Hello,

We are a young company that rents out camera cranes with a crew. We need a telescopic camera crane with a 17 ft reach, on a wheeled dolly and with a remote camera head. The first two must be on working sets within months, and after that we expect to take 20 a year. We aim for a build cost of 60,000 euros each, without the camera.

The reach is from the tilt axis to the lens, with a payload of 25 kg. The camera must run in and out during a shot, over at least 3.3 m and at 1.8 m/s. We need the lens at 4.5 m above the floor. From the edge of a rostrum, the boom must also dip 30 degrees. The horizon has to stay level while the boom tilts at 25 degrees a second. The camera pans and tilts by remote at 150 degrees a second, with no limit on turns.

One grip swings the boom by hand, with no more than 100 N at the tail at any length. The tail must stay within 2 m of the pivot.

The crane is pushed and steered from either end. It must pass a door 1.4 m wide and 2.0 m high with the boom on, and stand level on ground that is 80 mm out. Complete, it may weigh 750 kg, but apart from the camera, nothing that the crew adds or removes by hand may exceed 20 kg. It works in dry weather from -20 to 40 °C.

Power comes from one mains socket, 110 to 230 V. We allow 48 V on the crane and 1600 W in all. The grip and the telescope's operator both need a stop button.

Our other heads have an M72 x 2 spigot with an 8 mm key pin at 52 mm radius, on a Mitchell-type face. They must fit too. Cameras take 3/8 inch screws.

Regards

## Design

**What 25 kg at 17 ft asks for**

The payload hangs 4.99 m from the tilt axis, so it alone makes 25 × 9.81 × 4.99 = 1.22 kN m. My mass budget is 22 kg for the second section, 18 for the third and 71 from the fourth section outward (tube and nose 20, levelling mount 12, head 14, camera 25). These masses are estimates until the first crane is weighed.

**Reach without a long tail**

1. *Four nested sections, with three equal strokes of 1250 mm.* Three sections would need strokes of 1875 mm. The counterweight, which moves as far as one stroke, would then swing 55 + 1875 + 165 = 2095 mm behind the pivot, over the 2 m limit. With four sections the tail ends at 1788 mm.

2. *The counterweight travels.* With fixed weights, drawing the boom in shifts the balance by 71 × 3.75 + 18 × 2.5 + 22 × 1.25 = 339 kg m. That is 2 kN at the tail rail, and no grip can hold it. A carriage that runs against the telescope cancels the shift if it weighs section 2, plus twice section 3, plus three times the rest: 271 kg.

3. *Steel plates make up that weight.* A plate of 330 x 520 x 12 mm weighs 15.8 kg, under the 20 kg limit. Six a side suit a 7.5 kg camera and eight suit 25 kg. Trim plates of 3.1 kg go on the carriage or on a rod at the tail.

**One motor for boom and balance**

4. *One AT10 belt, 40 mm wide, moves both.* Its lower run pulls section 2 and its upper run pulls the carriage. A second motor for the carriage would lose the balance whenever the two fell out of step. AT5 belts under sections 2 and 3 pass the motion on.

5. *A 750 W servo with 6 to 1 reduction.* Its 4 N m give 4 × 6 × 0.95 / 0.0286 = just over 790 N at the belt. If a 25 kg camera runs with the plates for a 7.5 kg one, the belt must hold 3 × 17.5 × 9.81 × sin 52° = 406 N, plus friction. At 0.73 m/s a stage, the camera runs at 2.19 m/s.

**Tubes that slide in the cold**

6. *Extruded 6061-T6 tubes, 230, 186, 150 and 112 mm deep.* Carbon tubes would be lighter, but four sizes of mandrel and their lay-up don't suit 20 cranes a year at this price. At the first mouth, section 2 carries 51 × 4.3 + 20 × 3.8 + 18 × 1.7 + 14 × 0.7 = 336 kg m, or 3.3 kN m. Its modulus of 127,000 mm³ makes that 26 MPa.

7. *Rollers between the tubes.* That moment over 777 mm puts 2.1 kN on each upper tail roller of section 2. These two are therefore 24 mm wide and the others 14. Tail rollers run on the tube outside them, mouth rollers on steel tracks. At -20 °C aluminium shrinks more than steel and presses the tracks with about 97 MPa. Screws 172 mm apart keep them flat up to π² × 210,000 × 3² / (12 × 86²) = 210 MPa.

**A level horizon**

8. *A motor, worm and bronze sector of 106 teeth to the circle.* A freely hung head would swing each time the boom stops, and a levelling linkage would have to telescope too. The worm drive is 44 % efficient. Below one half, the load can't drive it back from rest, so it has no brake. Shaking can loosen a worm's hold, though, so this is to be tested, and the motor needs a brake if the head creeps. It gives 6 × 106 × 0.44 = 280 N m at 550 / 106 = 5.2 rpm, or 31 degrees a second.

9. *One drive module for both head axes.* It holds a frameless motor, a hollow 100 to 1 reducer, an encoder and a slip ring. Using it twice saves design time and cost. Its 40 N m hold a 25 kg camera up to 40 / (25 × 9.81) = 0.16 m off its axis. A tube turns with each output and keeps the slip ring's lead off the fast hollow shaft. Each module is held by the customer's M72 spigot.

**Through the door, then up**

10. *A screw-driven column with 380 mm of lift.* Raised, the weights stand at 1915 + 280 = 2195 mm, too high for the door; lowered, at 1815. A gas spring strong enough for the loaded boom would throw it up once the plates came off. A Tr 30 x 6 screw holds by itself. For 4.9 kN it needs about 3 N m at a cordless drill, through 4 to 1 gears. The inner tube, 130 x 8 mm, sees 14 MPa from the payload's 1.22 kN m.

11. *Pan on two 30210 taper roller bearings, tilt on two 6205.* The boom weighs about 4.4 kN, so each tilt bearing takes 2.2 kN. Both axes have hand-set friction brakes.

12. *Wheels 850 mm apart along and 900 across, with a screw jack outside each.* Both ends steer by 20 degrees. If the payload comes off first, 1.22 kN m tries to tip the crane. About 635 kg remain on the wheels, and 635 × 9.81 × 0.425 = 2.6 kN m holds it down. Sixteen plates taken off first with the boom run out would tip it forward: 253 × 9.81 × 1.305 = 3.2 kN m against 407 × 9.81 × 0.425 = 1.7 kN m. Plates may go on and off only with the boom level, drawn in and locked, which puts the carriage 55 mm from the pivot. A catch that frees them only there isn't in the model yet and has to be designed.

**Power, leads and stops**

13. The mains case stays on the floor and sends 48 V up beside the column. The telescope (750 W), level (400), head (240, the limit of its 5 A fuse) and 24 V supply (120) add up to 1510 W before losses, which leaves these only 90 W of the socket's 1600. The controller therefore caps what the crane draws at 1350 W, and the telescope gives way first. With about 25 W lost in the supply lead and a supply at least 88 % efficient, the socket gives (1350 + 25) / 0.88 = 1563 W. With the level drive held to 500 W, the head at 240 and the 24 V supply taking 120 / 0.9 = 133, the telescope keeps 477 W. If 80 % of that reaches the belt, it pulls 477 × 0.8 / 0.6 = 636 N at 1.8 m/s, against the 406 N plus friction. The head's loom hangs in loops between holders at the mouths and on the nose. Both stop buttons lie in series; either one cuts the contactor and drops the telescope's brake.

**Making**

At 20 a year, nothing gets a mould.
- Plates: laser-cut and drilled in jigs, so most shapes are flat profiles.
- Blocks such as the fork, knuckles and tail blocks: milled.
- Axles, posts and housings: turned. Most axles and shafts are 42CrMo4.
- Boom sections: sawn from extrusion and drilled; the first three are also routed.
- Guard rails: tube bent at 120 mm radius, four times its diameter.
- Weight racks and steering handles: welded mild steel.
- Belt guard: laser-sintered PA12.
- Bought: motors, reducers, belts, pulleys, profile rails, rollers, bearings, jacks, stays, lift screw, control desk.

**Assembly and service**

1. Chassis and lift gears, then knuckles, wheels and jacks.
2. Column over its screw, collars, stays, cage and pan post.
3. Steering hubs and handles, then the fork base.
4. First section with its trunnions; the fork's cheeks close on them.
5. Sections 2, 3 and 4 go in from the front, each followed by the mouth plates that guide it.
6. Stage belts, tail drive, carriage and main belt.
7. Electronics, nose and head.
8. Camera and plates, with the boom level, drawn in and locked; its balance is then tried run out.
9. Guard rails, racks with the spare plates, the mains case and the control desk.

A side cover opens the first section, and the electronics tray drops from its lid.

**Check against the brief**

The model that follows doesn't yet have the catch for the plates or the changes asked for below; the catch, the tilt dampers, the head's clearance and the priced parts list hold up its release.

- Payload of 25 kg: to be tested; the levelling drive has the least to spare.
- Pushed and steered from either end: met, but a boom lowered for a door hangs over both handles, so the grip must walk beside them.
- Reach 17 ft (5182 mm): met at 5212 with a lens 222 mm ahead of the pan axis. A shorter camera loses the difference.
- Run 3.3 m at 1.8 m/s: travel met, 3.75 m; the drive is set for 2.19 m/s, to be tested with 25 kg.
- Lens at 4.5 m: met, 5.0 m at 49 degrees of tilt. Steeper than that run out, or than 39 degrees when nearly drawn in, the head's upright can meet the boom if it is turned toward it.
- Dip of 30 degrees: met, 35.
- Levelling at 25 degrees a second: to be tested. The speed is there, but I estimate 260 N m of the 280 at worst, which is a thin margin.
- Head at 150 degrees a second, endless: set for 180, to be tested; endless turns missed, as the pan is endless only below the tilts just named, and not with the boom drawn in: each loop of the loom then hangs about 1.25 / 2 = 0.6 m down, where the turning head can catch it. The mount must carry the head lower, until the upright clears the boom at every tilt; the drop has to be worked out, and may call for a stronger levelling drive. Cable chains beside the boom, none lower than its underside, must replace the hanging loops; their room next to the fork has to be checked. Without a desk the camera operator couldn't steer the head, so a joystick desk of about 3 kg is bought with each crane, and counts toward the 60,000 euros. It stands on the floor, and its lead goes up the column to the controller.
- 100 N at the tail: to be tested; about 50 N estimated with a 7.5 kg camera, from imbalance alone. Friction and the force to start and stop the boom come on top, and have to be worked out with 25 kg at full reach.
- Tail within 2 m: met, 1788 mm.
- Door: met, 1225 mm wide over the jack feet and 1815 high.
- Ground 80 mm out: met, 100 mm of jack travel.
- 750 kg: to be weighed; about 671 kg estimated with 25 kg of camera.
- Hand-lifted pieces under 20 kg: met, 15.8 for a plate, if the racks are emptied before they are lifted off.
- -20 to 40 °C: to be tested.
- Mains of 110 to 230 V: met, the bought supply is specified for that range.
- 48 V and 1600 W: to be tested, as the losses are estimates. The controller's cap of 1350 W should keep the socket at 1563 W; it may slow the telescope while the boom tilts, but not below 1.8 m/s.
- Stop buttons: met, one on the electronics box and one on the hand control.
- Mount and camera screws: met, a 72.4 mm bore with an 8.1 mm key hole at 52 mm radius, and 11 mm slots for the 3/8 inch screws.
- First two within months, then 20 a year: not shown. Release waits for the open changes, and suppliers must still give delivery times, above all for the four tubes and their extrusion dies.
- 60,000 euros: not costed; a priced parts list has to come before release. Extruded tubes, jigs in place of moulds, and the shared head module serve it.

Two limits remain. The leads let the boom pan only about half a turn each way. The tilt buffers end a slow approach, not a swing at full speed, so the grip must brake first. Dampers that stop the loaded boom from 25 degrees a second must replace them; their stroke and the load on the fork have to be worked out, and they may cost some of the 5 degrees of dip to spare.

design.py (build123d, millimetres) builds the pieces and their assembly, and ends with product, the parts list, where each made piece names the folder of its shop programs. Part 1 of 5:

FILE: design.py
"""Telescopic camera crane of 17 ft reach: dolly, lifting column, fork, four-section boom, weight carriage, levelling nose and remote head."""
import math
from collections import defaultdict
from contextlib import contextmanager

from build123d import *


# ---------------------------------------------------------------- pose
PAN, TILT, HANDLE_LEAN = 2, 49, 16
TILT_UP, TILT_DOWN, STEER = 52, 35, 20

# ---------------------------------------------------------------- dolly
WHEEL_X, WHEEL_D, TYRE_W, RIM_D = 425, 380, 60, 290
AXLE_Z, AXLE_D = WHEEL_D / 2, 25
KINGPIN_Y, KINGPIN_D, HUB_X = 330, 25, 350
KINGPIN_HEAD, KINGPIN_HEAD_R, PIN_HEAD_T = 30, 10, 6  # a rounded square, which doesn't turn with the knob
KNUCKLE_FACE, WHEEL_OUT, WHEEL_HUB_W, JACK_OUT = 82, 120, 56, 230  # outward from the kingpin
AXLE_PINS = (58, 185)  # cross pins in knuckle and jack carrier
JACK_M, JACK_TOP, JACK_FOOT_D, JACK_TRAVEL, JACK_LIFT = 24, 425, 105, 105, 100  # a foot goes up clear of the floor, or down to level the dolly
DECK_Z, DECK_T, FLOOR_Z, FLOOR_T, WALL_T = 250, 15, 125, 10, 15
DECK_X, DECK_Y, ARM_R, ARM_ANGLE = 270, 215, 40, 41
WALL_Z, WALL_H = FLOOR_Z + FLOOR_T, DECK_Z - DECK_T - FLOOR_Z - FLOOR_T
SIDE_WALL_L, RIB_L, SIDE_SCREW, RIB_SCREW, RIB_BACK = 380, 200, 130, 70, 155
BUSH_FLANGE, SWIVEL_PLAY = 1.5, 0.2
LEVER_Z, LEVER_T, STEER_ARM, TIE_Y, TIE_T, STEER_STOP, STOP_PIN_D = 106, 10, 110, 20, 8, 75, 20  # linkage under the floor
KNUCKLE_SCREWS, HUB_SCREWS = [(-19, 66), (19, 66)], [(x, y) for x in (-13, 13) for y in (57, 83)]
BRAKE_Y, BRAKE_SCREWS, BRAKE_AT = 62, (60, 110), (160, 222)
HANDLE_OUT, HANDLE_Z, HANDLE_L, HANDLE_Y, HANDLE_TUBE, HANDLE_WALL = 75, 200, 790, 38, 20, 4
RUNGS, BAR_L, BAR_D, GRIP_D, GRIP_L = (265, 525), 390, 28, 34, 125
EYE_BOLT = (275, 228)
RACK_W, RACK_T, RACK_LEAN, RACK_HEEL, RACK_FRONT, RACK_LIP = 344, 3, 14, (250, 240), 377, (237, 385)
RACK_PEAK, RACK_LEVER, RACK_HANDLE, RACK_TRAY = (130, 620), (65, 180), (165, 490, 76), (126, 370)
WEIGHT_W, WEIGHT_H, WEIGHT_T, HALF_H, TRIM_H, TRIM_T = 330, 520, 12, 260, 150, 8
WEIGHT_ROD, WEIGHT_SLOT, WEIGHT_HOLE = 112, 190, 320  # down from a plate's top edge
SPARE_WEIGHTS, CARRIED_WEIGHTS, TRIM_WEIGHTS = 3, 6, 2  # on each side
# The loaded carriage weighs as much as section 2, twice section 3 and three times all from section 4 on, so telescoping hardly upsets the balance.
# With the 7.5 kg camera the boom is neutral run out and 8 kg m tail-heavy drawn in (50 N at the tail rail).
# Each kg more of camera takes 3 kg more on the carriage and 0.6 kg on the trim rod.

# ---------------------------------------------------------------- column
LIFT = 380
FOOT_T, FOOT_TOP, FOOT_SCREWS = 20, 315, [(x, y) for x in (-85, 85) for y in (-75, 75)]
OUTER_D, OUTER_WALL, OUTER_TOP, OUTER_SCREW_Z = 165, 7.75, 940, 292
INNER_D, INNER_WALL, INNER_Z, INNER_TOP, PLUG_L = 130, 8, 730, 1324, 35
OUTER_BORE, INNER_BORE = OUTER_D - 2 * OUTER_WALL, INNER_D - 2 * INNER_WALL
KEY_W, GUIDE_RING_H, LOCK_ANGLE = 8.5, 30, 45
COLLAR_D, COLLAR_T, COLLAR_ZS, STAY_COLLAR_Z, COLLAR_SCREW = 190, 20, (760, 918), 858, 106
LOCK_ZS = [z + COLLAR_T / 2 for z in COLLAR_ZS]
KEY_Z = LOCK_ZS[1]
STAY_ANGLES, STAY_TOP_R, STAY_FOOT_R, STAY_FOOT_Z, LUG_SCREW = (30, 150, 210, 330), 110, 245, 282, 26
LIFT_MODULE, LIFT_TEETH, LIFT_PINION, LIFT_LEAD, GEAR_Z, GEAR_W = 2, 96, 24, 6, 205, 20
LIFT_CENTRES = LIFT_MODULE * (LIFT_TEETH + LIFT_PINION) / 2
NUT_SCREW_R, NUT_Z, NUT_L = 28, INNER_Z - 10, 48
CAGE_Z, CAGE_D, CAGE_T, CAGE_H, CAGE_POST_R, CAGE_SCREW_R = 1338, 215, 15, 91, 94, 42
CAGE_TOP = CAGE_Z + 2 * CAGE_T + CAGE_H

# ---------------------------------------------------------------- fork
PIVOT_Z = 1915
PAN_DISC_Z, PAN_DISC_D, PAN_DISC_T, PAN_DISC_SCREW_R, PAN_SCREW_R = 1493, 190, 8, 40, 50
PAN_BEARING, PAN_LOW, PAN_HIGH = (50, 90, 21.75), 1512, 1570  # 30210
BASE_X, BASE_Y, BASE_Z, BASE_H = 70, 95, 1515, 75
CHEEK_W, CHEEK_T, CHEEK_FOOT = 136, 25, 82
CHEEK_SCREWS = [(x, z) for x in (-50, 50) for z in (18, 57)]
CAP_D, CAP_T, CAP_SCREW_R = 110, 8, 44
SECTOR_R, SECTOR_T, SECTOR_SCREW_Z, SECTOR_SCREWS = 265, 3, -111, (-172, -110, -40, 40, 110, 172)
HANDWHEEL_D, HANDWHEEL_DROP, PAD_DROP = 130, 286, 254
BUFFER_SEAT, BUFFER_XS, EAR_T = 145, {1: 13, -1: -10}, 26  # from the tilt axis to the face that carries a buffer, and from the fork base's rear and front to its middle

# ---------------------------------------------------------------- boom: x toward the tail, z up from the tilt axis, fully extended
STROKE = 1250
WIDTH = {1: 148, 2: 122, 3: 96, 4: 70}
TOP = {1: 105, 2: 85, 3: 71, 4: 55}
BOTTOM = {1: -125, 2: -101, 3: -79, 4: -57}
WALL = {1: 6, 2: 4, 3: 4, 4: 4}
MOUTH = {1: -680, 2: -2145, 3: -3550, 4: -4910}
TAIL = {1: 1440, 2: 100, 3: -1305, 4: -2760}  # inner ends
TRACK_L, TRACK_W, TRACK_T, TRACK_IN = 1400, 12, 3, 11
TRACK_X, TRACK_SCREWS = {2: -1965, 3: -3440, 4: -4840}, [12 + 172 * k for k in range(9)]
ROLLER_W, SMALL_ROLLER, LARGE_ROLLER, ROLLER_BORE, ROLLER_PLAY = 14, 40, 50, 12, 0.05
MOUTH_AXLE, MOUTH_PLATE_W, MOUTH_PLATE_T, MOUTH_NOTCH, SIDE_PLAY = 35, 70, 10, 72, 0.15
MOUTH_M, ADJUST, SLEEVE_D, SLEEVE_L = {1: 5, 2: 4, 3: 4}, 1, 17, ROLLER_W - 0.4  # upper mouth rollers, lower tail rollers and side buttons are set by 1 either way to suit the tubes
ROCKER_HALF, ROCKER_Z, ROCKER_T, ROCKER_SEAT, ROCKER_SWING = 48, -150, 8, 14, 0.05
SPIGOT_L, TAIL_BLOCK_L, TAIL_AXLE, TAIL_SCREW, TAIL_ROLLER = 30, 50, 32, 15, 60
WIDE_ROLLER_W, WIDE_ROLLER_IN = 24, 12  # the upper tail rollers of section 2 bear the most, and run inboard of the rails' screws
SCALE_Z, SCALE_5M, FOOT_MM = 0, -725, 304.8
LOCK_T, LOCK_PIN, LOCK_SCREW, HOLDER_SCREW, HOLDER_OUT, LOOM_DROOPS = 15, 92, 20, 22, 28, (25, 29, 37)  # the pin stands behind a mouth
# stage belts, AT5, under sections 2 and 3; the first bears twice the load of the second
STAGE_TEETH, STAGE_W, STAGE_Y, STAGE_FRONT, STAGE_REAR = 19, {2: 25, 3: 16}, {2: 18.5, 3: -10}, 200, {2: 60, 3: 150}
STAGE_ANCHOR, ANCHOR_GAP, ANCHOR_SLOT, TENSION_T, TENSION_Y = {1: 310, 2: 98}, 54, 4, 10, 4
STAGE_GRIP, STAGE_CLAMP, IDLER_SCREW = 70, (42, 44, 6), {n: w / 2 + 7.5 for n, w in STAGE_W.items()}
STAGE_SCREWS = [(x, y) for x in (-12, 12) for y in (-17, 17)]
# main belt, AT10 x 40, and its drive
MAIN_TEETH, MAIN_W, MAIN_Z, IDLER_X, DRIVE_X = 18, 40, 116.8, -345, 1500
MAIN_CLAMP, MAIN_GRIP, MAIN_SCREWS = (100, 60, 6), 90, [(x, y) for x in (-35, 0, 35) for y in (-24.5, 24.5)]
HOOD_X, HOOD_Y, HOOD_TOP = (-425, -250), 39, 175
HOOD_SCREWS = [(-412, -15), (-412, 15), (-300, -32), (-300, 32), (-265, -32), (-265, 32)]
BIG_TEETH, MOTOR_TEETH, MOTOR_BELT_TEETH, MOTOR_X, MOTOR_SIDE, MOTOR_SCREW, MOTOR_SLIDE = 144, 24, 172, 1608, 100, 40, 2  # HTD 5M
MOTOR_SHAFT_D = 19
TAIL_FRONT, TAIL_END, TAIL_TOP, TAIL_T, BULKHEAD_T = 1330, 1680, 170, 15, 12
TAIL_SCREWS = [(x, z) for x in (1350, 1415) for z in (-70, -25, 20, 55)]
BULKHEAD_SCREW_ZS, TAIL_COVER_Y = (-95, 20, 125), 50
TAIL_POCKETS, TAIL_SKIN = [(1360, 1405, -117, 97), (1457, 1547, -117, 82), (1535, 1640, 16, 162)], 3
GUARD_R, GUARD_SMALL_R, GUARD_DEEP, GUARD_WALL = 128, 48, 46, 3
BUFFER_L, CARRIAGE_BUFFER, SECTION_BUFFER_Z, SENSOR_ZS, TRIM_ROD_Z = 40, (52, 153), 66, (159.5, -88), 50
SENSOR_OUT, SENSOR_IN, GROMMET_XS = 15, 35, (1515, MOTOR_X)  # the sensors stand back from the buffers
RAIL_X, RAIL_Y, RAIL_H, RAIL_SCREWS = (-240, 1420), 52, 30, [-220 + 180 * k for k in range(10)]
TRUNNION_PLATE, TRUNNION_SCREWS = (180, -100, 95, 12), [(x, -85 + 33 * k) for x in (-79, 79) for k in range(6)]
TRUNNION_FLANGE_D, TRUNNION_FLANGE_T, TRUNNION_FLANGE_R = 80, 6, 30
HATCH, HATCH_SCREWS = (465, 1275, -103, 83), [(480 + 260 * k, z) for k in range(4) for z in (-90, 70)]
GUARD_RAIL_X, GUARD_RAIL_Y, GUARD_RAIL_Z, GUARD_RAIL_D, GUARD_RAIL_R, GUARD_RAIL_SCREW = (-450, 1674), 380, -150, 30, 120, 40
DISPLAY_SCREWS = [(x, z) for x in (-40, 40) for z in (-56, 56)]
SADDLE_XS, HOOK_XS = (0, 1500), (480, 635)
BOX_X, BOX_Y, BOX_H, BOX_LID_T, BOX_END_T, BOX_PANEL_T, BOX_SHEET = (850, 1400), 72, 98, 10, 8, 6, 2
BOX_L = BOX_X[1] - BOX_X[0]
BOX_HANGERS = [(x, y) for x in (60, 490) for y in (-25, 25)]
BOX_SIDE_SCREWS, BOX_END_ZS, BOX_END_YS, PANEL_Z = (40, 275, 510), (-12, -86), (-30, 40), -55
PANEL_BUTTONS, PANEL_KNOB, PANEL_READOUT, PANEL_SWITCHES, PANEL_STOP = (35, 62, 120), 91, 180, (245, 280), 345
BOX_SOCKETS = [(-46, -32, 16), (-17, -32, 20), (15, -32, 20), (46, -32, 16), (-48, -68, 12), (-26, -68, 12), (-4, -68, 12)]  # y, z, thread
BOX_REAR_SOCKETS, PLUG_LENGTH = [(25, -50, 20), (-5, -50, 12), (-28, -50, 12), (-50, -50, 12)], {12: 30, 16: 41, 20: 54}
BOARD_PLUGS = {"supply": (48, 40), "brake": (58, 14), "contactor": (58, -8), "stop": (58, -28), "bus": (10, 40), "limits": (-18, 40), "hand": (-45, 40),
        "tilt": (-58, 14), "pan": (-58, -14), "panel": (-15, -40)}
BOARD_SIZE, BOARD_AT, BOARD_HOLES = (140, 100), (115, 15), [(x, y) for x in (-65, 65) for y in (-45, 45)]
BOX_UNITS = {"Telescope drive": (270, 20, 130, 85, 45), "Level drive": (375, 25, 55, 80, 28), "Converter": (470, 38, 100, 50, 30), "Contactor": (470, -18, 70, 40, 55),
             "Fuse block": (400, -44, 56, 28, 30), "Braking resistor": (478, -52, 80, 20, 40)}  # x, y and size

# ---------------------------------------------------------------- carriage
CARRIAGE_X, SADDLE_L, SADDLE_Y, SADDLE_T, SADDLE_LOW = 1305, 130, 165, 20, -110
CROSS_L, CROSS_Z, CROSS_TOP = 2 * (TAIL[1] - BUFFER_L - CARRIAGE_X), TOP[1] + RAIL_H, 170
RUNNER_X, RUNNER_SCREWS = 41, [(x, y) for x in (-18, 18) for y in (-16, 16)]
SADDLE_SCREWS, SADDLE_END_SCREWS = [(x, y) for x in (-48, 48) for y in (-12, 12)], (-50, -25, 25, 50)
WEIGHT_TOP, LEDGE, WEIGHT_ROD_L, TRIM_ROD_L = 280, (110, 100, 20), 180, 140

# ---------------------------------------------------------------- nose: from the level axis
LEVEL_X, LEVEL_Z, NOSE_HALF, NOSE_T, NOSE_HOLDER = -4990, -170, 135, 8, (108, 190)
LUG_X, LUG_SCREWS = -4872, [(x, y) for x in (-22, 22) for y in (-5, 5)]
NOSE_TOP = TOP[4] - LEVEL_Z
NOSE_SCREWS = [(x, z) for x in (90, 127) for z in (128, 169, 210)]
WORM_MODULE, WORM_D, WORM_L, WHEEL_TEETH, WHEEL_W, WHEEL_ARC = 2.5, 30, 56, 106, 16, 66
WORM_Z = (WORM_D + WORM_MODULE * WHEEL_TEETH) / 2
NOSE_FRONT, NOSE_REAR, NOSE_BLOCK_ZS, LEVEL_MOTOR_SCREWS = (-122, -102), (64, 80), (175, 210), [(y, z) for y in (-25, 25) for z in (-18, 18)]
LEVEL_MOTOR_D, GLAND_AT = 52, (-65, WORM_Z + 45)
FAN_R, FAN_T, FAN_SCREW_R, FAN_SCREW_ANGLES = 130, 12, 112, (35, 62.5, 90, 117.5, 145)
MOUNT_Z, MOUNT_T, MOUNT_D, LEG_X, LEG_SCREWS = -105, 12, 190, (46, 85), (56, 75)

# ---------------------------------------------------------------- head: both axes share one module
SPIGOT_M, SPIGOT_PITCH, HOUSING_D, HOUSING_BACK, HOUSING_END, OUTPUT_Z, KEY_PIN_R = 72, 2, 140, -34, -72, 19, 52
FLANGE_SCREW_R, OUTPUT_SCREW_R, INPUT_SCREW_R, INPUT_Z, STATOR_Z, LEAD_R, HEAD_RATIO = 42, 23, 13.75, -31.5, -53, 24.5, 100
STATOR_H, HUB_L = 13, 31
ARM_W, ARM_H, ARM_Y, ARM_T, ARM_WALL, ARM_COVER = 160, 55, -215, 52, 6, 3
ARM_TOP = MOUNT_Z + HOUSING_BACK - OUTPUT_Z
HEAD_TILT_Z, UPRIGHT_END, UPRIGHT_SEAM = -535, -642, -400
ELBOW_SCREWS = [(x, z) for x in (-55, 0, 55) for z in (-20, -42)]
TOP_COVER_SCREWS = [(x, y) for x in (-74, 74) for y in (-200, -110, -20)]
UPPER_COVER_SCREWS = [(x, z) for x in (-74, 74) for z in (-175, -325, -388)]
LOWER_COVER_SCREWS = [(x, z) for x in (-74, 74) for z in (-412, -490, -565)]
HEAD_DRIVE_ZS, CLAMP_Z = (-280, -370), -262
CRADLE_T, CRADLE_DROP, PLATFORM_END, PLATFORM_SCREWS, CAMERA_SCREWS = 15, 148, 85, (-66, -22, 22, 66), (-25, 45)
SLIP_RING_L, ARM_BORE, GLAND_M, GLAND_PITCH, GLAND_H, LEAD_BEND = 42, 28, 12, 1.5, 22, 20
SLIP_RING_END = HOUSING_END - 3 + SLIP_RING_L
LEAD_TUBE_D, LEAD_TUBE_BORE, LEAD_TUBE_MOUTH, LEAD_TUBE_GAP = 16, GLAND_M - GLAND_PITCH, 1, 1  # the gap is to the slip ring, and to the end of the reducer's input
LEAD_FLANGE_D, LEAD_FLANGE_T, LEAD_PILOT_D, GLAND_WELL_D, GLAND_WELL, GLAND_TAP = 58, 4, ARM_BORE - 0.4, 24, 5, 11
SUPPLY_AT, SUPPLY_TURN = (988, -415), -21
DESK_AT, DESK_TURN = (1362, -938), -42

# ---------------------------------------------------------------- transport lock: index plunger M16x1.5
INDEX_PLUNGER_D = 16  # body's thread
INDEX_PLUNGER_PITCH = 1.5  # thread pitch, fine
INDEX_PLUNGER_PIN = 8  # pin diameter, hardened, -0.02 to -0.05
INDEX_PLUNGER_TRAVEL = 8  # the pin stands out by, and draws back by
INDEX_PLUNGER_THREAD = 26  # thread length under the hexagon
INDEX_PLUNGER_AF = 19  # hexagon across flats
INDEX_PLUNGER_HEX = 8  # hexagon height
INDEX_PLUNGER_KNOB = 31  # knob diameter
INDEX_PLUNGER_KNOBH = 29  # knob height

# ---------------------------------------------------------------- threads and screws
PITCH = {3: 0.5, 4: 0.7, 5: 0.8, 6: 1, 8: 1.25, 10: 1.5, 12: 1.75, 16: 2, 24: 3}
CLEAR = {3: 3.4, 4: 4.5, 5: 5.5, 6: 6.6, 8: 9, 10: 11, 12: 13.5}
HEAD_D = {3: 5.5, 4: 7, 5: 8.5, 6: 10, 8: 13, 10: 16, 12: 18}
KEY_AF = {3: 2.5, 4: 3, 5: 4, 6: 5, 8: 6, 10: 8, 12: 10}
SEAT_GRIP, SMALL_SEAT_GRIP = 0.035, 0.025  # a bearing's standing ring is a light press fit (N7); the small one is for seats under 40
BELTS = {"AT5": (5, 0.88, 0.62, 1.2, 3.6, 2.5), "AT10": (10, 1.15, 0.85, 2.5, 7.3, 5), "5M": (5, 1.1, 0.57, 2, 3.2, 1.8)}  # pitch, back, land, tooth's height, foot and tip

EAST, WEST, FAR, NEAR, UP, DOWN = (1, 0, 0), (-1, 0, 0), (0, 1, 0), (0, -1, 0), (0, 0, 1), (0, 0, -1)
ON_END = (Align.CENTER, Align.CENTER, Align.MIN)
CUT = Mode.SUBTRACT


# ================================================================ features, used inside BuildPart
def polar(r, angle):
    return r * math.cos(math.radians(angle)), r * math.sin(math.radians(angle))


def ring_of(r, count, z, start=0):
    return [(*polar(r, start + 360 * k / count), z) for k in range(count)]


def toward(at, way):
    return Location(Plane(origin=at, z_dir=way))


def side(y):
    """The plane for an x, z outline that is extruded from y toward -y."""
    return Plane.XZ.offset(-y)


def outline(corners):
    """A face through corners (x, y) or (x, y, radius); a negative radius is a chamfer."""
    points, ends, edges = [Vector(*c[:2]) for c in corners], [], []
    for k, p in enumerate(points):
        r = corners[k][2] if len(corners[k]) > 2 else 0
        a, b = (points[k - 1] - p).normalized(), (points[(k + 1) % len(points)] - p).normalized()
        half = math.radians(a.get_angle(b)) / 2
        back = r / math.tan(half) if r > 0 else -r
        ends.append((p + a * back, p + (a + b).normalized() * (r / math.sin(half) - r) if r > 0 else None, p + b * back))
    for k, (start, middle, end) in enumerate(ends):
        if (start - ends[k - 1][2]).length > 1e-6:
            edges.append(Edge.make_line(ends[k - 1][2], start))
        if (end - start).length > 1e-6:
            edges.append(Edge.make_line(start, end) if middle is None else Edge.make_three_point_arc(start, middle, end))
    return Face(Wire(edges))


def rectangle(x0, x1, y0, y1, r=0):
    return outline([(x0, y0, r), (x1, y0, r), (x1, y1, r), (x0, y1, r)])


def disc(d, x=0, y=0):
    return Face(Wire.make_circle(d / 2, Plane((x, y, 0))))


def hull(a, ra, b, rb):
    """The face that a belt round two circles encloses."""
    a, b = Vector(*a), Vector(*b)
    way, lean = math.degrees(math.atan2((b - a).Y, (b - a).X)), math.degrees(math.acos((ra - rb) / (b - a).length))
    pa, pb = ([c + Vector(*polar(r, way + t)) for t in turns] for c, r, turns in ((a, ra, (lean, 180, -lean)), (b, rb, (-lean, 0, lean))))
    return Face(Wire([Edge.make_three_point_arc(*pa), Edge.make_line(pa[2], pb[0]), Edge.make_three_point_arc(*pb), Edge.make_line(pb[2], pa[0])]))


def arc_slot(r, width, start, end):
    rim = lambda radius, turns: Edge.make_three_point_arc(*[polar(radius, t) for t in turns])
    nose = lambda t, way: Edge.make_three_point_arc(polar(r - width / 2, t), Vector(*polar(r, t)) + Vector(*polar(width / 2, t + way)), polar(r + width / 2, t))
    turns = (start, (start + end) / 2, end)
    return Face(Wire([rim(r + width / 2, turns), nose(end, 90), rim(r - width / 2, turns), nose(start, -90)]))


def slab(face, thick, plane=Plane.XY, mode=Mode.ADD):
    extrude(plane * face, amount=thick, dir=plane.z_dir, mode=mode)


def block(x0, x1, y0, y1, z0, z1, r=0, mode=Mode.ADD):
    slab(rectangle(x0, x1, y0, y1, r), z1 - z0, Plane.XY.offset(z0), mode)


def rod(d, at, way, length, mode=Mode.ADD):
    with Locations(toward(at, way)):
        Cylinder(d / 2, length, align=ON_END, mode=mode)


def turned(*profile, mode=Mode.ADD):
    """Revolves corners (diameter, z) or (diameter, z, chamfer) about z."""
    revolve(Plane.XZ * outline([(c[0] / 2, c[1], -c[2] if len(c) > 2 else 0) for c in profile]), Axis.Z, mode=mode)


def hexagon(af, z, height, mode=Mode.ADD):
    slab(outline([polar(af / math.sqrt(3), 60 * k) for k in range(6)]), height, Plane.XY.offset(z), mode)


def drill(d, points, way, depth, lead=0):
    """Holes from points along way; lead is the chamfer at the mouth."""
    with Locations(*[toward(p, way) for p in points]):
        Cylinder(d / 2, depth, align=ON_END, mode=CUT)
        if lead:
            Cone(d / 2 + lead, d / 2, lead, align=ON_END, mode=CUT)


def bearing_seat(d, at, way, depth, lead=0.5):
    drill(d - (SMALL_SEAT_GRIP if d < 40 else SEAT_GRIP), [at], way, depth, lead)


def tap(m, points, way, depth):
    """Blind threads, with the core drill's run-out under them."""
    drill(m, points, way, depth)
    drill(round(m - PITCH[m], 1), points, way, depth + 2.5 * PITCH[m])


def countersink(m, points, way, depth, sunk=0):
    """For ISO 10642 heads, flush or sunk."""
    drill(CLEAR[m], points, way, depth, lead=1.12 * m - CLEAR[m] / 2 + sunk)


def counterbore(m, points, way, depth, sink):
    drill(CLEAR[m], points, way, depth)
    drill(HEAD_D[m] + 1.5, points, way, sink)


def radial(count, r, z, start=0):
    """(point, way inward) round a tube."""
    return [(p, (-p[0] / r, -p[1] / r, 0)) for p in ring_of(r, count, z, start)]


def gear_face(module, teeth, backlash, first=0, last=None):
    """Involute teeth at 20 degrees, the first on +x; with last, a sector that closes at the centre."""
    pitch, edges = module * teeth / 2, []
    base, tip, root = pitch * math.cos(math.radians(20)), pitch + module, pitch - 1.25 * module
    involute = lambda r: math.tan(t := math.acos(min(base / r, 1))) - t
    half = lambda r: math.degrees((math.pi * module / 2 - backlash) / (2 * pitch) + involute(pitch) - involute(r))
    radii = [root + (tip - root) * k / 4 for k in range(5)]
    for k in range(first, teeth if last is None else last + 1):
        a, step = 360 * k / teeth, 360 / teeth
        rise, fall = ([polar(r, a + way * half(r)) for r in radii] for way in (-1, 1))
        edges += [Edge.make_spline(rise), Edge.make_three_point_arc(rise[-1], polar(tip, a), fall[-1]), Edge.make_spline(fall[::-1])]
        if k != last:
            edges.append(Edge.make_three_point_arc(fall[0], polar(root, a + step / 2), polar(root, a + step - half(root))))
    if last is not None:
        edges += [Edge.make_line(edges[-1] @ 1, (0, 0)), Edge.make_line((0, 0), edges[0] @ 0)]
    return Face(Wire(edges))


def pitch_radius(kind, teeth):
    return BELTS[kind][0] * teeth / (2 * math.pi)


def belt_length(r1, r2, centres):
    lean = math.asin((r1 - r2) / centres)
    return 2 * centres * math.cos(lean) + r1 * (math.pi + 2 * lean) + r2 * (math.pi - 2 * lean)


def belt_centres(r1, r2, length):
    centres = length / 4
    for _ in range(30):
        centres += (length - belt_length(r1, r2, centres)) / 2
    return centres


MOTOR_CENTRES = belt_centres(pitch_radius("5M", BIG_TEETH), pitch_radius("5M", MOTOR_TEETH), 5 * MOTOR_BELT_TEETH)
MOTOR_Z = MAIN_Z - math.sqrt(MOTOR_CENTRES ** 2 - (MOTOR_X - DRIVE_X) ** 2)
MOTOR_WAY = Vector(MOTOR_X - DRIVE_X, MOTOR_Z - MAIN_Z).normalized()
HANDLE_DOWN = 90 + math.degrees(math.asin((HANDLE_Z - GRIP_D / 2) / HANDLE_L))  # from upright to the floor
TIE_L = math.hypot(WHEEL_X - HUB_X, KINGPIN_Y - TIE_Y)
STAY_L = math.hypot(STAY_FOOT_R - STAY_TOP_R, STAY_COLLAR_Z + COLLAR_T / 2 - STAY_FOOT_Z)
CORNERS = [(sx, sy) for sx in (-1, 1) for sy in (-1, 1)]
KINGPINS = [(sx * WHEEL_X, sy * KINGPIN_Y, 0) for sx, sy in CORNERS]


# ================================================================ dolly
def wall_places():
    """The side walls, then the end walls and the ribs of the four arms."""
    ribs = [Pos(sx * WHEEL_X, sy * KINGPIN_Y, WALL_Z) * Rot(0, 0, ARM_ANGLE * sx * sy + (sx < 0) * 180) * Pos(-RIB_BACK, 0, 0) for sx, sy in CORNERS]
    return [Pos(0, s * (DECK_Y - WALL_T / 2), WALL_Z) for s in (-1, 1)], [Pos(s * (DECK_X - WALL_T / 2), 0, WALL_Z) * Rot(0, 0, 90) for s in (-1, 1)] + ribs


def wall_screws(z):
    spots = [at * Pos(s * half, 0, 0) for places, half in zip(wall_places(), (SIDE_SCREW, RIB_SCREW)) for at in places for s in (-1, 1)]
    return [(at.position.X, at.position.Y, z) for at in spots]


def lug_screws(z):
    return [(*polar(STAY_FOOT_R + s * LUG_SCREW, a), z) for a in STAY_ANGLES for s in (-1, 1)]


def chassis_plate(thick):
    """Four arms for the knuckles and a tongue at each end for the steering hubs."""
    along, across, slope = Vector(*polar(ARM_R, ARM_ANGLE)), Vector(*polar(ARM_R, ARM_ANGLE + 90)), math.tan(math.radians(ARM_ANGLE))
    a, b = (Vector(WHEEL_X, KINGPIN_Y) + along + across * s for s in (-1, 1))
    quarter = [(HUB_X + ARM_R, ARM_R, 38), (DECK_X, 62, 20), (DECK_X, a.Y - (a.X - DECK_X) * slope, 30), (a.X, a.Y, 38), (b.X, b.Y, 38), (b.X - (b.Y - DECK_Y) / slope, DECK_Y, 60)]
    half = quarter + [(-x, y, r) for x, y, r in quarter[::-1]]
    slab(outline(half + [(-x, -y, r) for x, y, r in half]), thick)
    drill(KINGPIN_D, [(s * HUB_X, 0, 0) for s in (-1, 1)], UP, thick, lead=0.5)


def kingpin_square(play=0):
    half = (KINGPIN_HEAD - play) / 2
    return rectangle(-half, half, -half, half, KINGPIN_HEAD_R)


def make_deck():
    with BuildPart() as deck:
        chassis_plate(DECK_T)
        drill(KINGPIN_D, KINGPINS, UP, DECK_T, lead=0.5)
        countersink(8, wall_screws(DECK_T), DOWN, DECK_T)
        drill(60, [(0, 0, 0), (LIFT_CENTRES, 0, 0)], UP, DECK_T)  # for the lift's gears
        drill(12, [(x, y, DECK_T) for x, y in FOOT_SCREWS], DOWN, DECK_T)
        drill(10, [(sx * EYE_BOLT[0], sy * EYE_BOLT[1], DECK_T) for sx, sy in CORNERS], DOWN, DECK_T)
        drill(8, lug_screws(DECK_T), DOWN, DECK_T)
    return deck.part


def make_chassis_floor():
    with BuildPart() as floor:
        chassis_plate(FLOOR_T)
        for at in KINGPINS:
            slab(kingpin_square(), FLOOR_T, Plane(at), CUT)
        countersink(8, wall_screws(0), UP, FLOOR_T)
        block(-170, 170, -130, 130, 0, FLOOR_T, 40, CUT)  # opening under the gears
        for s in (-1, 1):  # the slots end the steering lock
            slab(arc_slot(STEER_STOP, STOP_PIN_D + 0.2, -STEER, STEER), FLOOR_T, Plane((s * HUB_X, 0, 0), x_dir=(-s, 0, 0), z_dir=UP), CUT)
    return floor.part


def chassis_wall(length, screw):
    block(-length / 2, length / 2, -WALL_T / 2, WALL_T / 2, 0, WALL_H)
    tap(8, [(s * screw, 0, 0) for s in (-1, 1)], UP, 22)
    tap(8, [(s * screw, 0, WALL_H) for s in (-1, 1)], DOWN, 22)


def make_side_wall():
    with BuildPart() as wall:
        chassis_wall(SIDE_WALL_L, SIDE_SCREW)
        drill(8, [(s * RACK_LEVER[0], -WALL_T / 2, RACK_LEVER[1] - WALL_Z) for s in (-1, 1)], FAR, WALL_T)
    return wall.part


def make_chassis_rib():
    with BuildPart() as rib:
        chassis_wall(RIB_L, RIB_SCREW)
    return rib.part


def swivel(half, reach, lever_screws):
    """What knuckle and steering hub share: the eye between the chassis plates, and a heel that reaches under the floor. z = 0 is the heel."""
    low, high, heel = WALL_Z + BUSH_FLANGE + SWIVEL_PLAY, WALL_Z + WALL_H - BUSH_FLANGE - SWIVEL_PLAY, LEVER_Z + LEVER_T
    profile = [(-half, low), (ARM_R + 5, low, 6.5), (ARM_R + 5, heel), (reach, heel), (reach, high), (-half, high)]
    slab(outline([(c[0], c[1] - heel, *c[2:]) for c in profile]), 2 * half, Plane.YZ.offset(-half))
    slab(outline([(-half, -half, -half / 2), (half, -half, -half / 2), (half, reach), (-half, reach)]), high, mode=Mode.INTERSECT)
    drill(28, [(0, 0, high - heel)], DOWN, high - low, lead=0.5)
    tap(10, [(x, y, 0) for x, y in lever_screws], UP, 18)


def make_knuckle():
    with BuildPart() as knuckle:
        swivel(30, KNUCKLE_FACE, KNUCKLE_SCREWS)
        drill(AXLE_D, [(0, KNUCKLE_FACE, AXLE_Z - LEVER_Z - LEVER_T)], NEAR, 50, lead=0.5)
        drill(8, [(-30, AXLE_PINS[0], AXLE_Z - LEVER_Z - LEVER_T)], EAST, 60)
    return knuckle.part


def handle_stop():
    """y and z of the pin that the raised handle leans on."""
    y, z, _ = Vector(-HANDLE_TUBE / 2 - 5, 24).rotate(Axis.Z, HANDLE_LEAN)
    return HANDLE_OUT + y, HANDLE_Z + z


def make_steering_hub():
    with BuildPart() as hub:
        swivel(25, HANDLE_OUT + 20, HUB_SCREWS)
        drill(12, [(-25, HANDLE_OUT, HANDLE_Z - LEVER_Z - LEVER_T)], EAST, 50, lead=0.5)
        drill(10.05, [(-25, handle_stop()[0], handle_stop()[1] - LEVER_Z - LEVER_T)], EAST, 50, lead=0.5)
    return hub.part


def make_kingpin():
    """Its head slides in the chassis floor and bears on the lower bush, so that a knob clamps the knuckle without bending the plates."""
    top = DECK_Z - FLOOR_Z - 2
    with BuildPart() as pin:
        turned((0, FLOOR_T), (KINGPIN_D - 0.04, FLOOR_T), (KINGPIN_D - 0.04, top, 1), (0, top))
        slab(kingpin_square(0.15), PIN_HEAD_T + FLOOR_T, Plane.XY.offset(-PIN_HEAD_T))
        tap(10, [(0, 0, top)], DOWN, 20)
    return pin.part


def make_hub_pin():
    top = DECK_Z - FLOOR_Z - 1
    with BuildPart() as pin:
        turned((0, -PIN_HEAD_T), (34, -PIN_HEAD_T, 0.5), (34, 0), (KINGPIN_D - 0.04, 0), (KINGPIN_D - 0.04, top, 1), (0, top))
        tap(10, [(0, 0, top)], DOWN, 20)
    return pin.part


def make_steering_arm():
    """Its inner end takes the tie rod, its outer end the wheel brake."""
    with BuildPart() as arm:
        slab(outline([(-130, 45, 10), (0, 45, 20), (STEER_ARM + 5, -28, 14), (STEER_ARM + 28, 8, 14), (38, 83, 20), (-130, 83, 10)]), LEVER_T, Plane.XY.offset(-LEVER_T / 2))
        drill(CLEAR[10], [(x, y, LEVER_T / 2) for x, y in KNUCKLE_SCREWS], DOWN, LEVER_T)
        drill(CLEAR[6], [(-x, BRAKE_Y, LEVER_T / 2) for x in BRAKE_SCREWS], DOWN, LEVER_T)
        drill(10, [(STEER_ARM, 0, LEVER_T / 2)], DOWN, LEVER_T)
    return arm.part


def make_pitman_arm():
    with BuildPart() as arm:
        slab(outline([(-28, 98, 8), (-38, -STEER_ARM - 17, 14), (38, -STEER_ARM - 17, 14), (28, 98, 8)]), LEVER_T)
        drill(CLEAR[10], [(x, y, LEVER_T) for x, y in HUB_SCREWS], DOWN, LEVER_T)
        drill(10, [(s * TIE_Y, -STEER_ARM, LEVER_T) for s in (-1, 1)], DOWN, LEVER_T)
        drill(STOP_PIN_D, [(0, -STEER_STOP, LEVER_T)], DOWN, LEVER_T, lead=0.5)
    return arm.part


def make_tie_rod():
    with BuildPart() as tie:
        slab(hull((0, 0), 14, (TIE_L, 0), 14), TIE_T)
        drill(12.1, [(0, 0, TIE_T), (TIE_L, 0, TIE_T)], DOWN, TIE_T)
    return tie.part


def make_brake_bracket():
    x, z = BRAKE_AT[0], BRAKE_AT[1] - LEVER_Z - LEVER_T
    with BuildPart() as bracket:
        slab(outline([(42, 0), (130, 0), (x + 35, 55, 20), (x + 20, z + 18, 15), (x - 20, z + 18, 15), (x - 45, 70, 25), (42, 60, 8)]), 12, side(6))
        drill(10, [(x, -6, z)], FAR, 12)
        tap(6, [(x, 0, 0) for x in BRAKE_SCREWS], UP, 14)
    return bracket.part


def make_stub_axle():
    """z = 0 is the knuckle's face."""
    hub, end = WHEEL_OUT - WHEEL_HUB_W / 2 - KNUCKLE_FACE, JACK_OUT - 25 - KNUCKLE_FACE
    with BuildPart() as axle:
        turned((0, -48), (AXLE_D - 0.02, -48, 1), (AXLE_D - 0.02, 0), (33, 0), (33, hub), (AXLE_D, hub), (AXLE_D, end, 1), (0, end))
        drill(8, [(-15, 0, y - KNUCKLE_FACE) for y in AXLE_PINS], EAST, 30)
    return axle.part


def make_wheel():
    with BuildPart() as wheel:
        rod(RIM_D, (0, 0, -WHEEL_HUB_W / 2), UP, WHEEL_HUB_W)
        for way in (UP, DOWN):
            drill(RIM_D - 30, [(0, 0, way[2] * 7)], way, WHEEL_HUB_W)
        rod(76, (0, 0, -WHEEL_HUB_W / 2), UP, WHEEL_HUB_W)
        for k in range(6):
            slab(arc_slot(96, 32, 60 * k + 19, 60 * k + 41), 14, Plane.XY.offset(-7), CUT)
        drill(45, [(0, 0, -WHEEL_HUB_W / 2)], UP, WHEEL_HUB_W)
        for way in (UP, DOWN):  # seats of two 6205
            bearing_seat(52, (0, 0, -way[2] * WHEEL_HUB_W / 2), way, 15)
    return wheel.part


def make_tyre():
    """Drawn as sold, 2 % under its rim."""
    with BuildPart() as tyre:
        revolve(Plane.XZ * outline([(RIM_D / 2 - 3, -TYRE_W / 2), (WHEEL_D / 2, -TYRE_W / 2, 12), (WHEEL_D / 2, TYRE_W / 2, 12), (RIM_D / 2 - 3, TYRE_W / 2)]), Axis.Z)
    return tyre.part


def make_jack_carrier():
    """z = 0 bears on the wheel's outer bearing."""
    start = WHEEL_OUT + WHEEL_HUB_W / 2
    with BuildPart() as carrier:
        turned((0, 0), (33, 0), (33, 8), (54, 8, 2), (54, JACK_OUT - start + 30, 3), (0, JACK_OUT - start + 30))
        drill(AXLE_D + 0.05, [(0, 0, 0)], UP, JACK_OUT - start - 24, lead=0.5)
        drill(8, [(-27, 0, AXLE_PINS[1] - start)], EAST, 54)
        drill(34, [(0, -27, JACK_OUT - start)], FAR, 54)
    return carrier.part


def make_jack_nut():
    with BuildPart() as nut:
        turned((JACK_M, -52), (40, -52, 1), (40, -27), (34.04, -27), (34.04, 27, 1), (JACK_M, 27))
    return nut.part


def make_jack_screw():
    with BuildPart() as jack:
        turned((0, 20), (32, 20), (32, 33), (JACK_M, 33), (JACK_M, JACK_TOP - 30, 1), (0, JACK_TOP - 30))
        hexagon(19, JACK_TOP - 30, 30)
    return jack.part


def make_jack_foot():
    with BuildPart() as foot:
        turned((0, 0), (JACK_FOOT_D, 0, 1), (JACK_FOOT_D, 10), (44, 20), (0, 20))
    return foot.part


def make_handle_eye():
    with BuildPart() as eye:
        turned((12.25, -12.5, 0.5), (34, -12.5, 1), (34, 12.5, 1), (12.25, 12.5, 0.5))
        drill(HANDLE_TUBE + 0.2, [(17, 0, 0)], WEST, 7)
    return eye.part


def make_handle_rail():
    with BuildPart() as rail:
        turned((HANDLE_TUBE - 2 * HANDLE_WALL, 10), (HANDLE_TUBE, 10), (HANDLE_TUBE, HANDLE_L), (HANDLE_TUBE - 2 * HANDLE_WALL, HANDLE_L))
        drill(12.2, [(-HANDLE_TUBE / 2, 0, z) for z in RUNGS], EAST, HANDLE_TUBE)
    return rail.part


def make_handle_rung():
    with BuildPart() as rung:
        rod(12, (0, 0, -HANDLE_Y - HANDLE_TUBE / 2), UP, 2 * HANDLE_Y + HANDLE_TUBE)
    return rung.part


def make_handle_bar():
    with BuildPart() as bar:
        turned((BAR_D - 4, -BAR_L / 2), (BAR_D, -BAR_L / 2), (BAR_D, BAR_L / 2), (BAR_D - 4, BAR_L / 2))
        drill(HANDLE_TUBE + 0.2, [(BAR_D / 2, 0, s * HANDLE_Y) for s in (-1, 1)], WEST, BAR_D / 2)
    return bar.part


def make_grip():
    with BuildPart() as grip:
        turned((BAR_D - 0.8, -GRIP_L), (GRIP_D, -GRIP_L, 1), (GRIP_D, 5, 3), (0, 5), (0, 0), (BAR_D - 0.8, 0))
    return grip.part


def make_eye_bolt():
    with BuildPart() as bolt:
        turned((0, -17), (10, -17, 0.8), (10, 0), (25, 0), (22, 7), (0, 7))
        with Locations(Location((0, 0, 23), (90, 0, 0))):
            Torus(17.5, 5)
    return bolt.part


def make_rack_tray():
    """The weights stand on its floor (y) and lean on its back (z)."""
    with BuildPart() as tray:
        slab(outline([(0, 0, RACK_T), (RACK_TRAY[0], 0), (RACK_TRAY[0], -RACK_T), (-RACK_T, -RACK_T, 2 * RACK_T), (-RACK_T, RACK_TRAY[1]), (0, RACK_TRAY[1])]),
                RACK_W - 2 * RACK_T, Plane.YZ.offset(RACK_T - RACK_W / 2))
    return tray.part


def make_rack_side():
    """Drawn in y, z of the dolly; its heel stands on the deck."""
    y, z = RACK_PEAK
    with BuildPart() as plate:
        slab(outline([(y, DECK_Z, 5), (DECK_Y + 0.5, DECK_Z), (DECK_Y + 0.5, WALL_Z + 15), (DECK_Y + 20, WALL_Z + 15, 5), (DECK_Y + 60, RACK_LIP[0] - 8, 20),
                (RACK_FRONT - RACK_T, RACK_LIP[0]),
                      (RACK_FRONT - RACK_T, RACK_LIP[1]), (y + 55, z, 12), (y, z, 12)]), RACK_T, Plane.YZ.offset(-RACK_T / 2))
    return plate.part


def make_rack_front():
    with BuildPart() as plate:
        slab(rectangle(-RACK_W / 2 - 3, RACK_W / 2 + 3, 0, RACK_LIP[1] - RACK_LIP[0], 3), RACK_T, side(0))
    return plate.part


def make_rack_flange():
    with BuildPart() as plate:
        slab(rectangle(RACK_T - RACK_W / 2, RACK_W / 2 - RACK_T, -28, 45), RACK_T, side(RACK_T))
        drill(CLEAR[8], [(s * RACK_LEVER[0], 0, 0) for s in (-1, 1)], FAR, RACK_T)
    return plate.part


def bent(d, corners, radius, wall=0):
    """Rod or tube along corners in the xy plane."""
    with BuildLine(mode=Mode.PRIVATE) as path:
        FilletPolyline(*corners, radius=radius)
    start = Plane(path.wire() @ 0, z_dir=path.wire() % 0)
    sweep(start * (disc(d) - disc(d - 2 * wall) if wall else disc(d)), path.wire())


def make_rack_handle():
    with BuildPart() as handle:
        bent(8, [(0, 0), (32, 0), (32, RACK_HANDLE[2]), (0, RACK_HANDLE[2])], 12)
    return handle.part


def make_weight():
    """z = 0 is the top edge."""
    with BuildPart() as plate:
        slab(rectangle(-WEIGHT_W / 2, WEIGHT_W / 2, -WEIGHT_H, 0, 6), WEIGHT_T, side(WEIGHT_T))
        slab(rectangle(-58, 58, -WEIGHT_SLOT - 28, -WEIGHT_SLOT, 3), WEIGHT_T, side(WEIGHT_T), CUT)
        slab(hull((0, -WEIGHT_ROD - 4), 12, (0, -WEIGHT_ROD + 6), 9), WEIGHT_T, side(WEIGHT_T), CUT)
        drill(22, [(0, 0, -WEIGHT_HOLE)], FAR, WEIGHT_T)
    return plate.part


def make_half_weight():
    with BuildPart() as plate:
        slab(rectangle(-WEIGHT_W / 2, WEIGHT_W / 2, -HALF_H, 0, 6), WEIGHT_T, side(WEIGHT_T))
        slab(rectangle(-58, 58, -62, -34, 3), WEIGHT_T, side(WEIGHT_T), CUT)
    return plate.part


def make_trim_weight():
    with BuildPart() as plate:
        slab(rectangle(-WEIGHT_W / 2, WEIGHT_W / 2, -TRIM_H, 0, 6), TRIM_T, side(TRIM_T))
        drill(16.5, [(0, 0, -WEIGHT_ROD)], FAR, TRIM_T)
    return plate.part


# ================================================================ column
def make_column_foot():
    """z = 0 is the deck."""
    high = FOOT_TOP - DECK_Z
    with BuildPart() as foot:
        slab(outline([(-105, -95, 20), (105, -95, 20), (LIFT_CENTRES + 32, -25, 20), (LIFT_CENTRES + 32, 25, 20), (105, 95, 20), (-105, 95, 20)]), FOOT_T)
        rod(OUTER_BORE - 0.2, (0, 0, 0), UP, high)
        rod(46, (LIFT_CENTRES, 0, 0), UP, high)
        drill(42, [(0, 0, 0)], UP, high)
        bearing_seat(52, (0, 0, high), DOWN, 16)  # 30205
        bearing_seat(47, (0, 0, 0), UP, 12)  # 6005
        drill(23, [(LIFT_CENTRES, 0, high)], DOWN, high, lead=0.5)
        drill(CLEAR[12], [(x, y, FOOT_T) for x, y in FOOT_SCREWS], DOWN, FOOT_T)
        for at, way in radial(6, OUTER_BORE / 2, OUTER_SCREW_Z - DECK_Z, 30):
            tap(8, [at], way, 16)
    return foot.part


def make_outer_column():
    low = DECK_Z + FOOT_T
    with BuildPart() as tube:
        turned((OUTER_BORE, 0), (OUTER_D, 0), (OUTER_D, OUTER_TOP - low), (OUTER_BORE, OUTER_TOP - low))
        for at, way in radial(6, OUTER_D / 2, OUTER_SCREW_Z - low, 30):
            drill(CLEAR[8], [at], way, 12)
        for z in LOCK_ZS:
            for at, way in radial(4, OUTER_D / 2, z - low, LOCK_ANGLE):
                drill(CLEAR[10], [at], way, 12)
        drill(12.2, [(0, OUTER_D / 2, KEY_Z - low)], NEAR, 12)
    return tube.part


def make_inner_column():
    length = INNER_TOP - INNER_Z
    with BuildPart() as tube:
        turned((INNER_BORE, 0), (INNER_D, 0), (INNER_D, length), (INNER_BORE, length))
        for at, way in radial(6, INNER_D / 2, PLUG_L / 2):
            drill(CLEAR[6], [at], way, 12)
        for at, way in radial(6, INNER_D / 2, length - PLUG_L / 2):
            countersink(6, [at], way, 12, sunk=0.5)
        slab(hull((0, KEY_Z - INNER_Z - 2), KEY_W / 2 + 0.05, (0, KEY_Z - INNER_Z + LIFT + 2), KEY_W / 2 + 0.05), 4, side(INNER_D / 2), CUT)  # keyway
    return tube.part


def make_column_bush():
    """Its bore leaves room for the acetal to shrink at -20 C; the key and the lock screws hold it in."""
    with BuildPart() as bush:
        turned((INNER_D + 0.5, -55, 1), (OUTER_BORE - 0.2, -55, 1), (OUTER_BORE - 0.2, 0), (OUTER_D, 0), (OUTER_D, 4, 0.5), (INNER_D + 0.5, 4, 1))
        drill(12.2, [(0, OUTER_BORE / 2, KEY_Z - OUTER_TOP)], NEAR, 14)
        for at, way in radial(4, OUTER_BORE / 2, KEY_Z - OUTER_TOP, LOCK_ANGLE):
            drill(CLEAR[10], [at], way, 14)
    return bush.part

def make_guide_ring():
    """The heads of the nut carrier's screws stand in its holes and keep it in place."""
    with BuildPart() as ring:
        turned((INNER_D + 0.05, 0, 0.5), (OUTER_BORE - 0.3, 0, 1), (OUTER_BORE - 0.3, GUIDE_RING_H, 1), (INNER_D + 0.05, GUIDE_RING_H, 0.5))
        for at, way in radial(6, OUTER_BORE / 2, PLUG_L / 2):
            drill(10.2, [at], way, 14)
    return ring.part


def make_nut_carrier():
    with BuildPart() as plug:
        turned((44.2, -10, 0.5), (142, -10, 1), (142, 0), (INNER_BORE - 0.2, 0), (INNER_BORE - 0.2, PLUG_L, 1), (44.2, PLUG_L))
        tap(6, ring_of(NUT_SCREW_R, 4, -10, 45), UP, 16)
        for at, way in radial(6, INNER_BORE / 2, PLUG_L / 2):
            tap(6, [at], way, 14)
    return plug.part


def make_column_cap():
    high = CAGE_Z - INNER_TOP
    with BuildPart() as cap:
        turned((50, -PLUG_L), (INNER_BORE - 0.2, -PLUG_L, 1), (INNER_BORE - 0.2, 0), (138, 0), (138, high, 1), (50, high))
        tap(10, ring_of(CAGE_SCREW_R, 6, high, 30), DOWN, 23)
        for at, way in radial(6, INNER_BORE / 2, -PLUG_L / 2):
            tap(6, [at], way, 14)
    return cap.part


def collar(ears=()):
    slab(disc(COLLAR_D), COLLAR_T)
    block(0, COLLAR_SCREW + 12, -20, 20, 0, COLLAR_T, 4)
    for a in ears:
        slab(rectangle(0, STAY_TOP_R + 16, -10, 10, 4).rotate(Axis.Z, a), COLLAR_T)
    drill(OUTER_D, [(0, 0, 0)], UP, COLLAR_T)
    block(0, COLLAR_D, -2, 2, 0, COLLAR_T, mode=CUT)
    drill(CLEAR[8], [(COLLAR_SCREW, -20, COLLAR_T / 2)], FAR, 19)
    drill(8, [(COLLAR_SCREW, 20, COLLAR_T / 2)], NEAR, 19)
    for a in ears:
        drill(10, [Vector(STAY_TOP_R, -10, COLLAR_T / 2).rotate(Axis.Z, a)], (*polar(1, a + 90), 0), 20)


def locking_ring():
    """Four brass-tipped screws reach through the outer tube and clamp the inner one, once the height is set."""
    collar()
    for at, way in radial(4, COLLAR_D / 2, COLLAR_T / 2, LOCK_ANGLE):
        drill(10, [at], way, 15)


def make_column_collar():
    with BuildPart() as ring:
        locking_ring()
    return ring.part


def make_upper_column_collar():
    with BuildPart() as ring:
        locking_ring()
        drill(12, [(0, COLLAR_D / 2, COLLAR_T / 2)], NEAR, 15)
    return ring.part


def make_stay_collar():
    with BuildPart() as ring:
        collar([a - 90 for a in STAY_ANGLES])
    return ring.part


def make_stay_lug():
    z = STAY_FOOT_Z - DECK_Z
    with BuildPart() as lug:
        slab(outline([(-36, 0), (36, 0), (36, 12), (15, 12, 3), (15, z + 15, 14), (-15, z + 15, 14), (-15, 12, 3), (-36, 12)]), 20, side(10))
        drill(10, [(0, -10, z)], FAR, 20)
        drill(CLEAR[8], [(s * LUG_SCREW, 0, 12) for s in (-1, 1)], DOWN, 12)
    return lug.part


def make_stay():
    """A turnbuckle strut between two rod ends; their bolts lie along y."""
    with BuildPart() as stay:
        turned((0, 10), (10, 10), (10, 45), (19, 45), (19, 55), (22, 65), (22, STAY_L - 65), (19, STAY_L - 55), (19, STAY_L - 45), (10, STAY_L - 45), (10, STAY_L - 10),
                (0, STAY_L - 10))
        for z in (0, STAY_L):
            rod(28, (0, -7, z), FAR, 14)
        drill(10.1, [(0, -7, 0), (0, -7, STAY_L)], FAR, 14)
    return stay.part


def make_lift_screw():
    """Tr 30 x 6 with turned ends."""
    collar_z, end, top = FOOT_TOP - DECK_Z + 0.25, GEAR_Z - DECK_Z + 1, NUT_Z + NUT_L - DECK_Z
    with BuildPart() as screw:
        turned((0, end), (20, end, 1), (20, 0), (25, 0, 0.5), (25, collar_z), (34, collar_z), (34, collar_z + 5), (30, collar_z + 5), (30, top, 1), (0, top))
        slab(hull((0, end + 10), 3, (0, end + 34), 3), 3.5, Plane.YZ.offset(6.5), CUT)
        drill(8, [(0, 0, end)], UP, 22)
        drill(10, [(0, 0, top)], DOWN, 22)
    return screw.part


def make_lift_nut():
    with BuildPart() as nut:
        turned((30.1, -12), (70, -12, 1), (70, 0), (44, 0), (44, NUT_L, 1), (30.1, NUT_L))
        drill(CLEAR[6], ring_of(NUT_SCREW_R, 4, -12, 45), UP, 12)
    return nut.part


def make_lift_gear():
    with BuildPart() as gear:
        slab(gear_face(LIFT_MODULE, LIFT_TEETH, 0.1), GEAR_W)
        rod(32, (0, 0, 0), UP, DECK_Z - GEAR_Z)
        drill(20.02, [(0, 0, 0)], UP, DECK_Z - GEAR_Z)
        block(0, 12.8, -3, 3, 0, DECK_Z - GEAR_Z, mode=CUT)
    return gear.part


def make_lift_pinion():
    """The drill's socket goes on its hexagon; z = 0 is the underside of the teeth."""
    shoulder, top = DECK_Z - BUSH_FLANGE - GEAR_Z + 2 - 0.1, FOOT_TOP + 20 - GEAR_Z + 2
    with BuildPart() as shaft:
        slab(gear_face(LIFT_MODULE, LIFT_PINION, 0.1), GEAR_W + 4)
        turned((0, 0), (30, 0), (30, shoulder), (19.96, shoulder), (19.96, top), (0, top))
        hexagon(17, top, 25)
    return shaft.part


def cage_disc(screw_r):
    slab(disc(CAGE_D), CAGE_T)
    drill(50, [(0, 0, 0)], UP, CAGE_T)
    drill(CLEAR[10], ring_of(screw_r, 6, 0, 30), UP, CAGE_T)
    countersink(10, ring_of(CAGE_POST_R, 4, 0), UP, CAGE_T)


def make_lower_cage_disc():
    with BuildPart() as plate:
        cage_disc(CAGE_SCREW_R)
    return plate.part


def make_upper_cage_disc():
    with BuildPart() as plate:
        cage_disc(PAN_SCREW_R)
    return plate.part


def make_cage_post():
    with BuildPart() as post:
        turned((0, 0), (24, 0, 0.5), (24, CAGE_H, 0.5), (0, CAGE_H))
        tap(10, [(0, 0, 0)], UP, 24)
        tap(10, [(0, 0, CAGE_H)], DOWN, 24)
    return post.part


# ================================================================ pan and fork
def make_pan_post():
    """z = 0 is the top of the cage."""
    bore, _, wide = PAN_BEARING
    disc_z, low, top = PAN_DISC_Z - CAGE_TOP, PAN_LOW - CAGE_TOP, PAN_HIGH + wide - 0.75 - CAGE_TOP
    with BuildPart() as post:
        turned((0, 0), (130, 0, 1), (130, 21, 2), (100, 21), (100, disc_z, 0.5), (62, disc_z), (62, low, 0.5),
               (bore + 0.05, low), (bore + 0.05, low + wide), (bore - 0.02, low + wide + 1), (bore - 0.02, top, 1), (0, top))
        tap(10, ring_of(PAN_SCREW_R, 6, 0, 30), UP, 13)
        tap(6, ring_of(PAN_DISC_SCREW_R, 6, disc_z), DOWN, 12)
        tap(8, ring_of(14, 3, top), DOWN, 20)
    return post.part


def make_pan_disc():
    with BuildPart() as plate:
        slab(disc(PAN_DISC_D), PAN_DISC_T)
        drill(62.3, [(0, 0, 0)], UP, PAN_DISC_T)
        countersink(6, ring_of(PAN_DISC_SCREW_R, 6, PAN_DISC_T), DOWN, PAN_DISC_T)
    return plate.part


def make_pan_cap():
    """Preloads the bearings and shields them from dust."""
    with BuildPart() as cap:
        slab(disc(PAN_BEARING[1] + 2), 8)
        countersink(8, ring_of(14, 3, 8), DOWN, 8)
    return cap.part


def make_fork_base():
    _, outside, wide = PAN_BEARING
    with BuildPart() as base:
        block(-BASE_X, BASE_X, -BASE_Y, BASE_Y, 0, BASE_H, 3)
        drill(outside - 8, [(0, 0, 0)], UP, BASE_H)
        bearing_seat(outside, (0, 0, 0), UP, PAN_LOW + wide - BASE_Z, 1)
        bearing_seat(outside, (0, 0, BASE_H), DOWN, BASE_Z + BASE_H - PAN_HIGH, 1)
        for s in (-1, 1):
            tap(10, [(x, s * BASE_Y, z) for x, z in CHEEK_SCREWS], (0, -s, 0), 23)
            drill(10, [(x, s * BASE_Y, BASE_H / 2) for x in (-28, 28)], (0, -s, 0), 16, lead=0.5)  # dowels
            tap(6, [(s * BASE_X, 0, z) for z in (14, 30)], (-s, 0, 0), 14)
        tap(4, [(x, 78, 0) for x in (-12, 12)], UP, 10)
    return base.part


def fork_cheek():
    """Drawn about the tilt axis; y = 0 is the outer face."""
    low = BASE_Z - PIVOT_Z
    slab(outline([(-CHEEK_FOOT, low, 3), (CHEEK_FOOT, low, 3), (CHEEK_FOOT, low + 85, 5), (CHEEK_W / 2, low + 100, 12), (CHEEK_W / 2, CHEEK_W / 2, CHEEK_W / 2 - 1),
                  (-CHEEK_W / 2, CHEEK_W / 2, CHEEK_W / 2 - 1), (-CHEEK_W / 2, low + 100, 12), (-CHEEK_FOOT, low + 85, 5)]), CHEEK_T, side(CHEEK_T))
    drill(44, [(0, 0, 0)], FAR, CHEEK_T)
    bearing_seat(52, (0, 0, 0), FAR, 20)  # 6205
    tap(5, [(x, 0, z) for x, z, _ in ring_of(CAP_SCREW_R, 4, 0)], FAR, 12)
    counterbore(10, [(x, 0, low + z) for x, z in CHEEK_SCREWS], FAR, CHEEK_T, 10)
    drill(10.05, [(x, 0, low + BASE_H / 2) for x in (-28, 28)], FAR, CHEEK_T, lead=0.5)


def make_fork_cheek():
    with BuildPart() as cheek:
        fork_cheek()
    return cheek.part
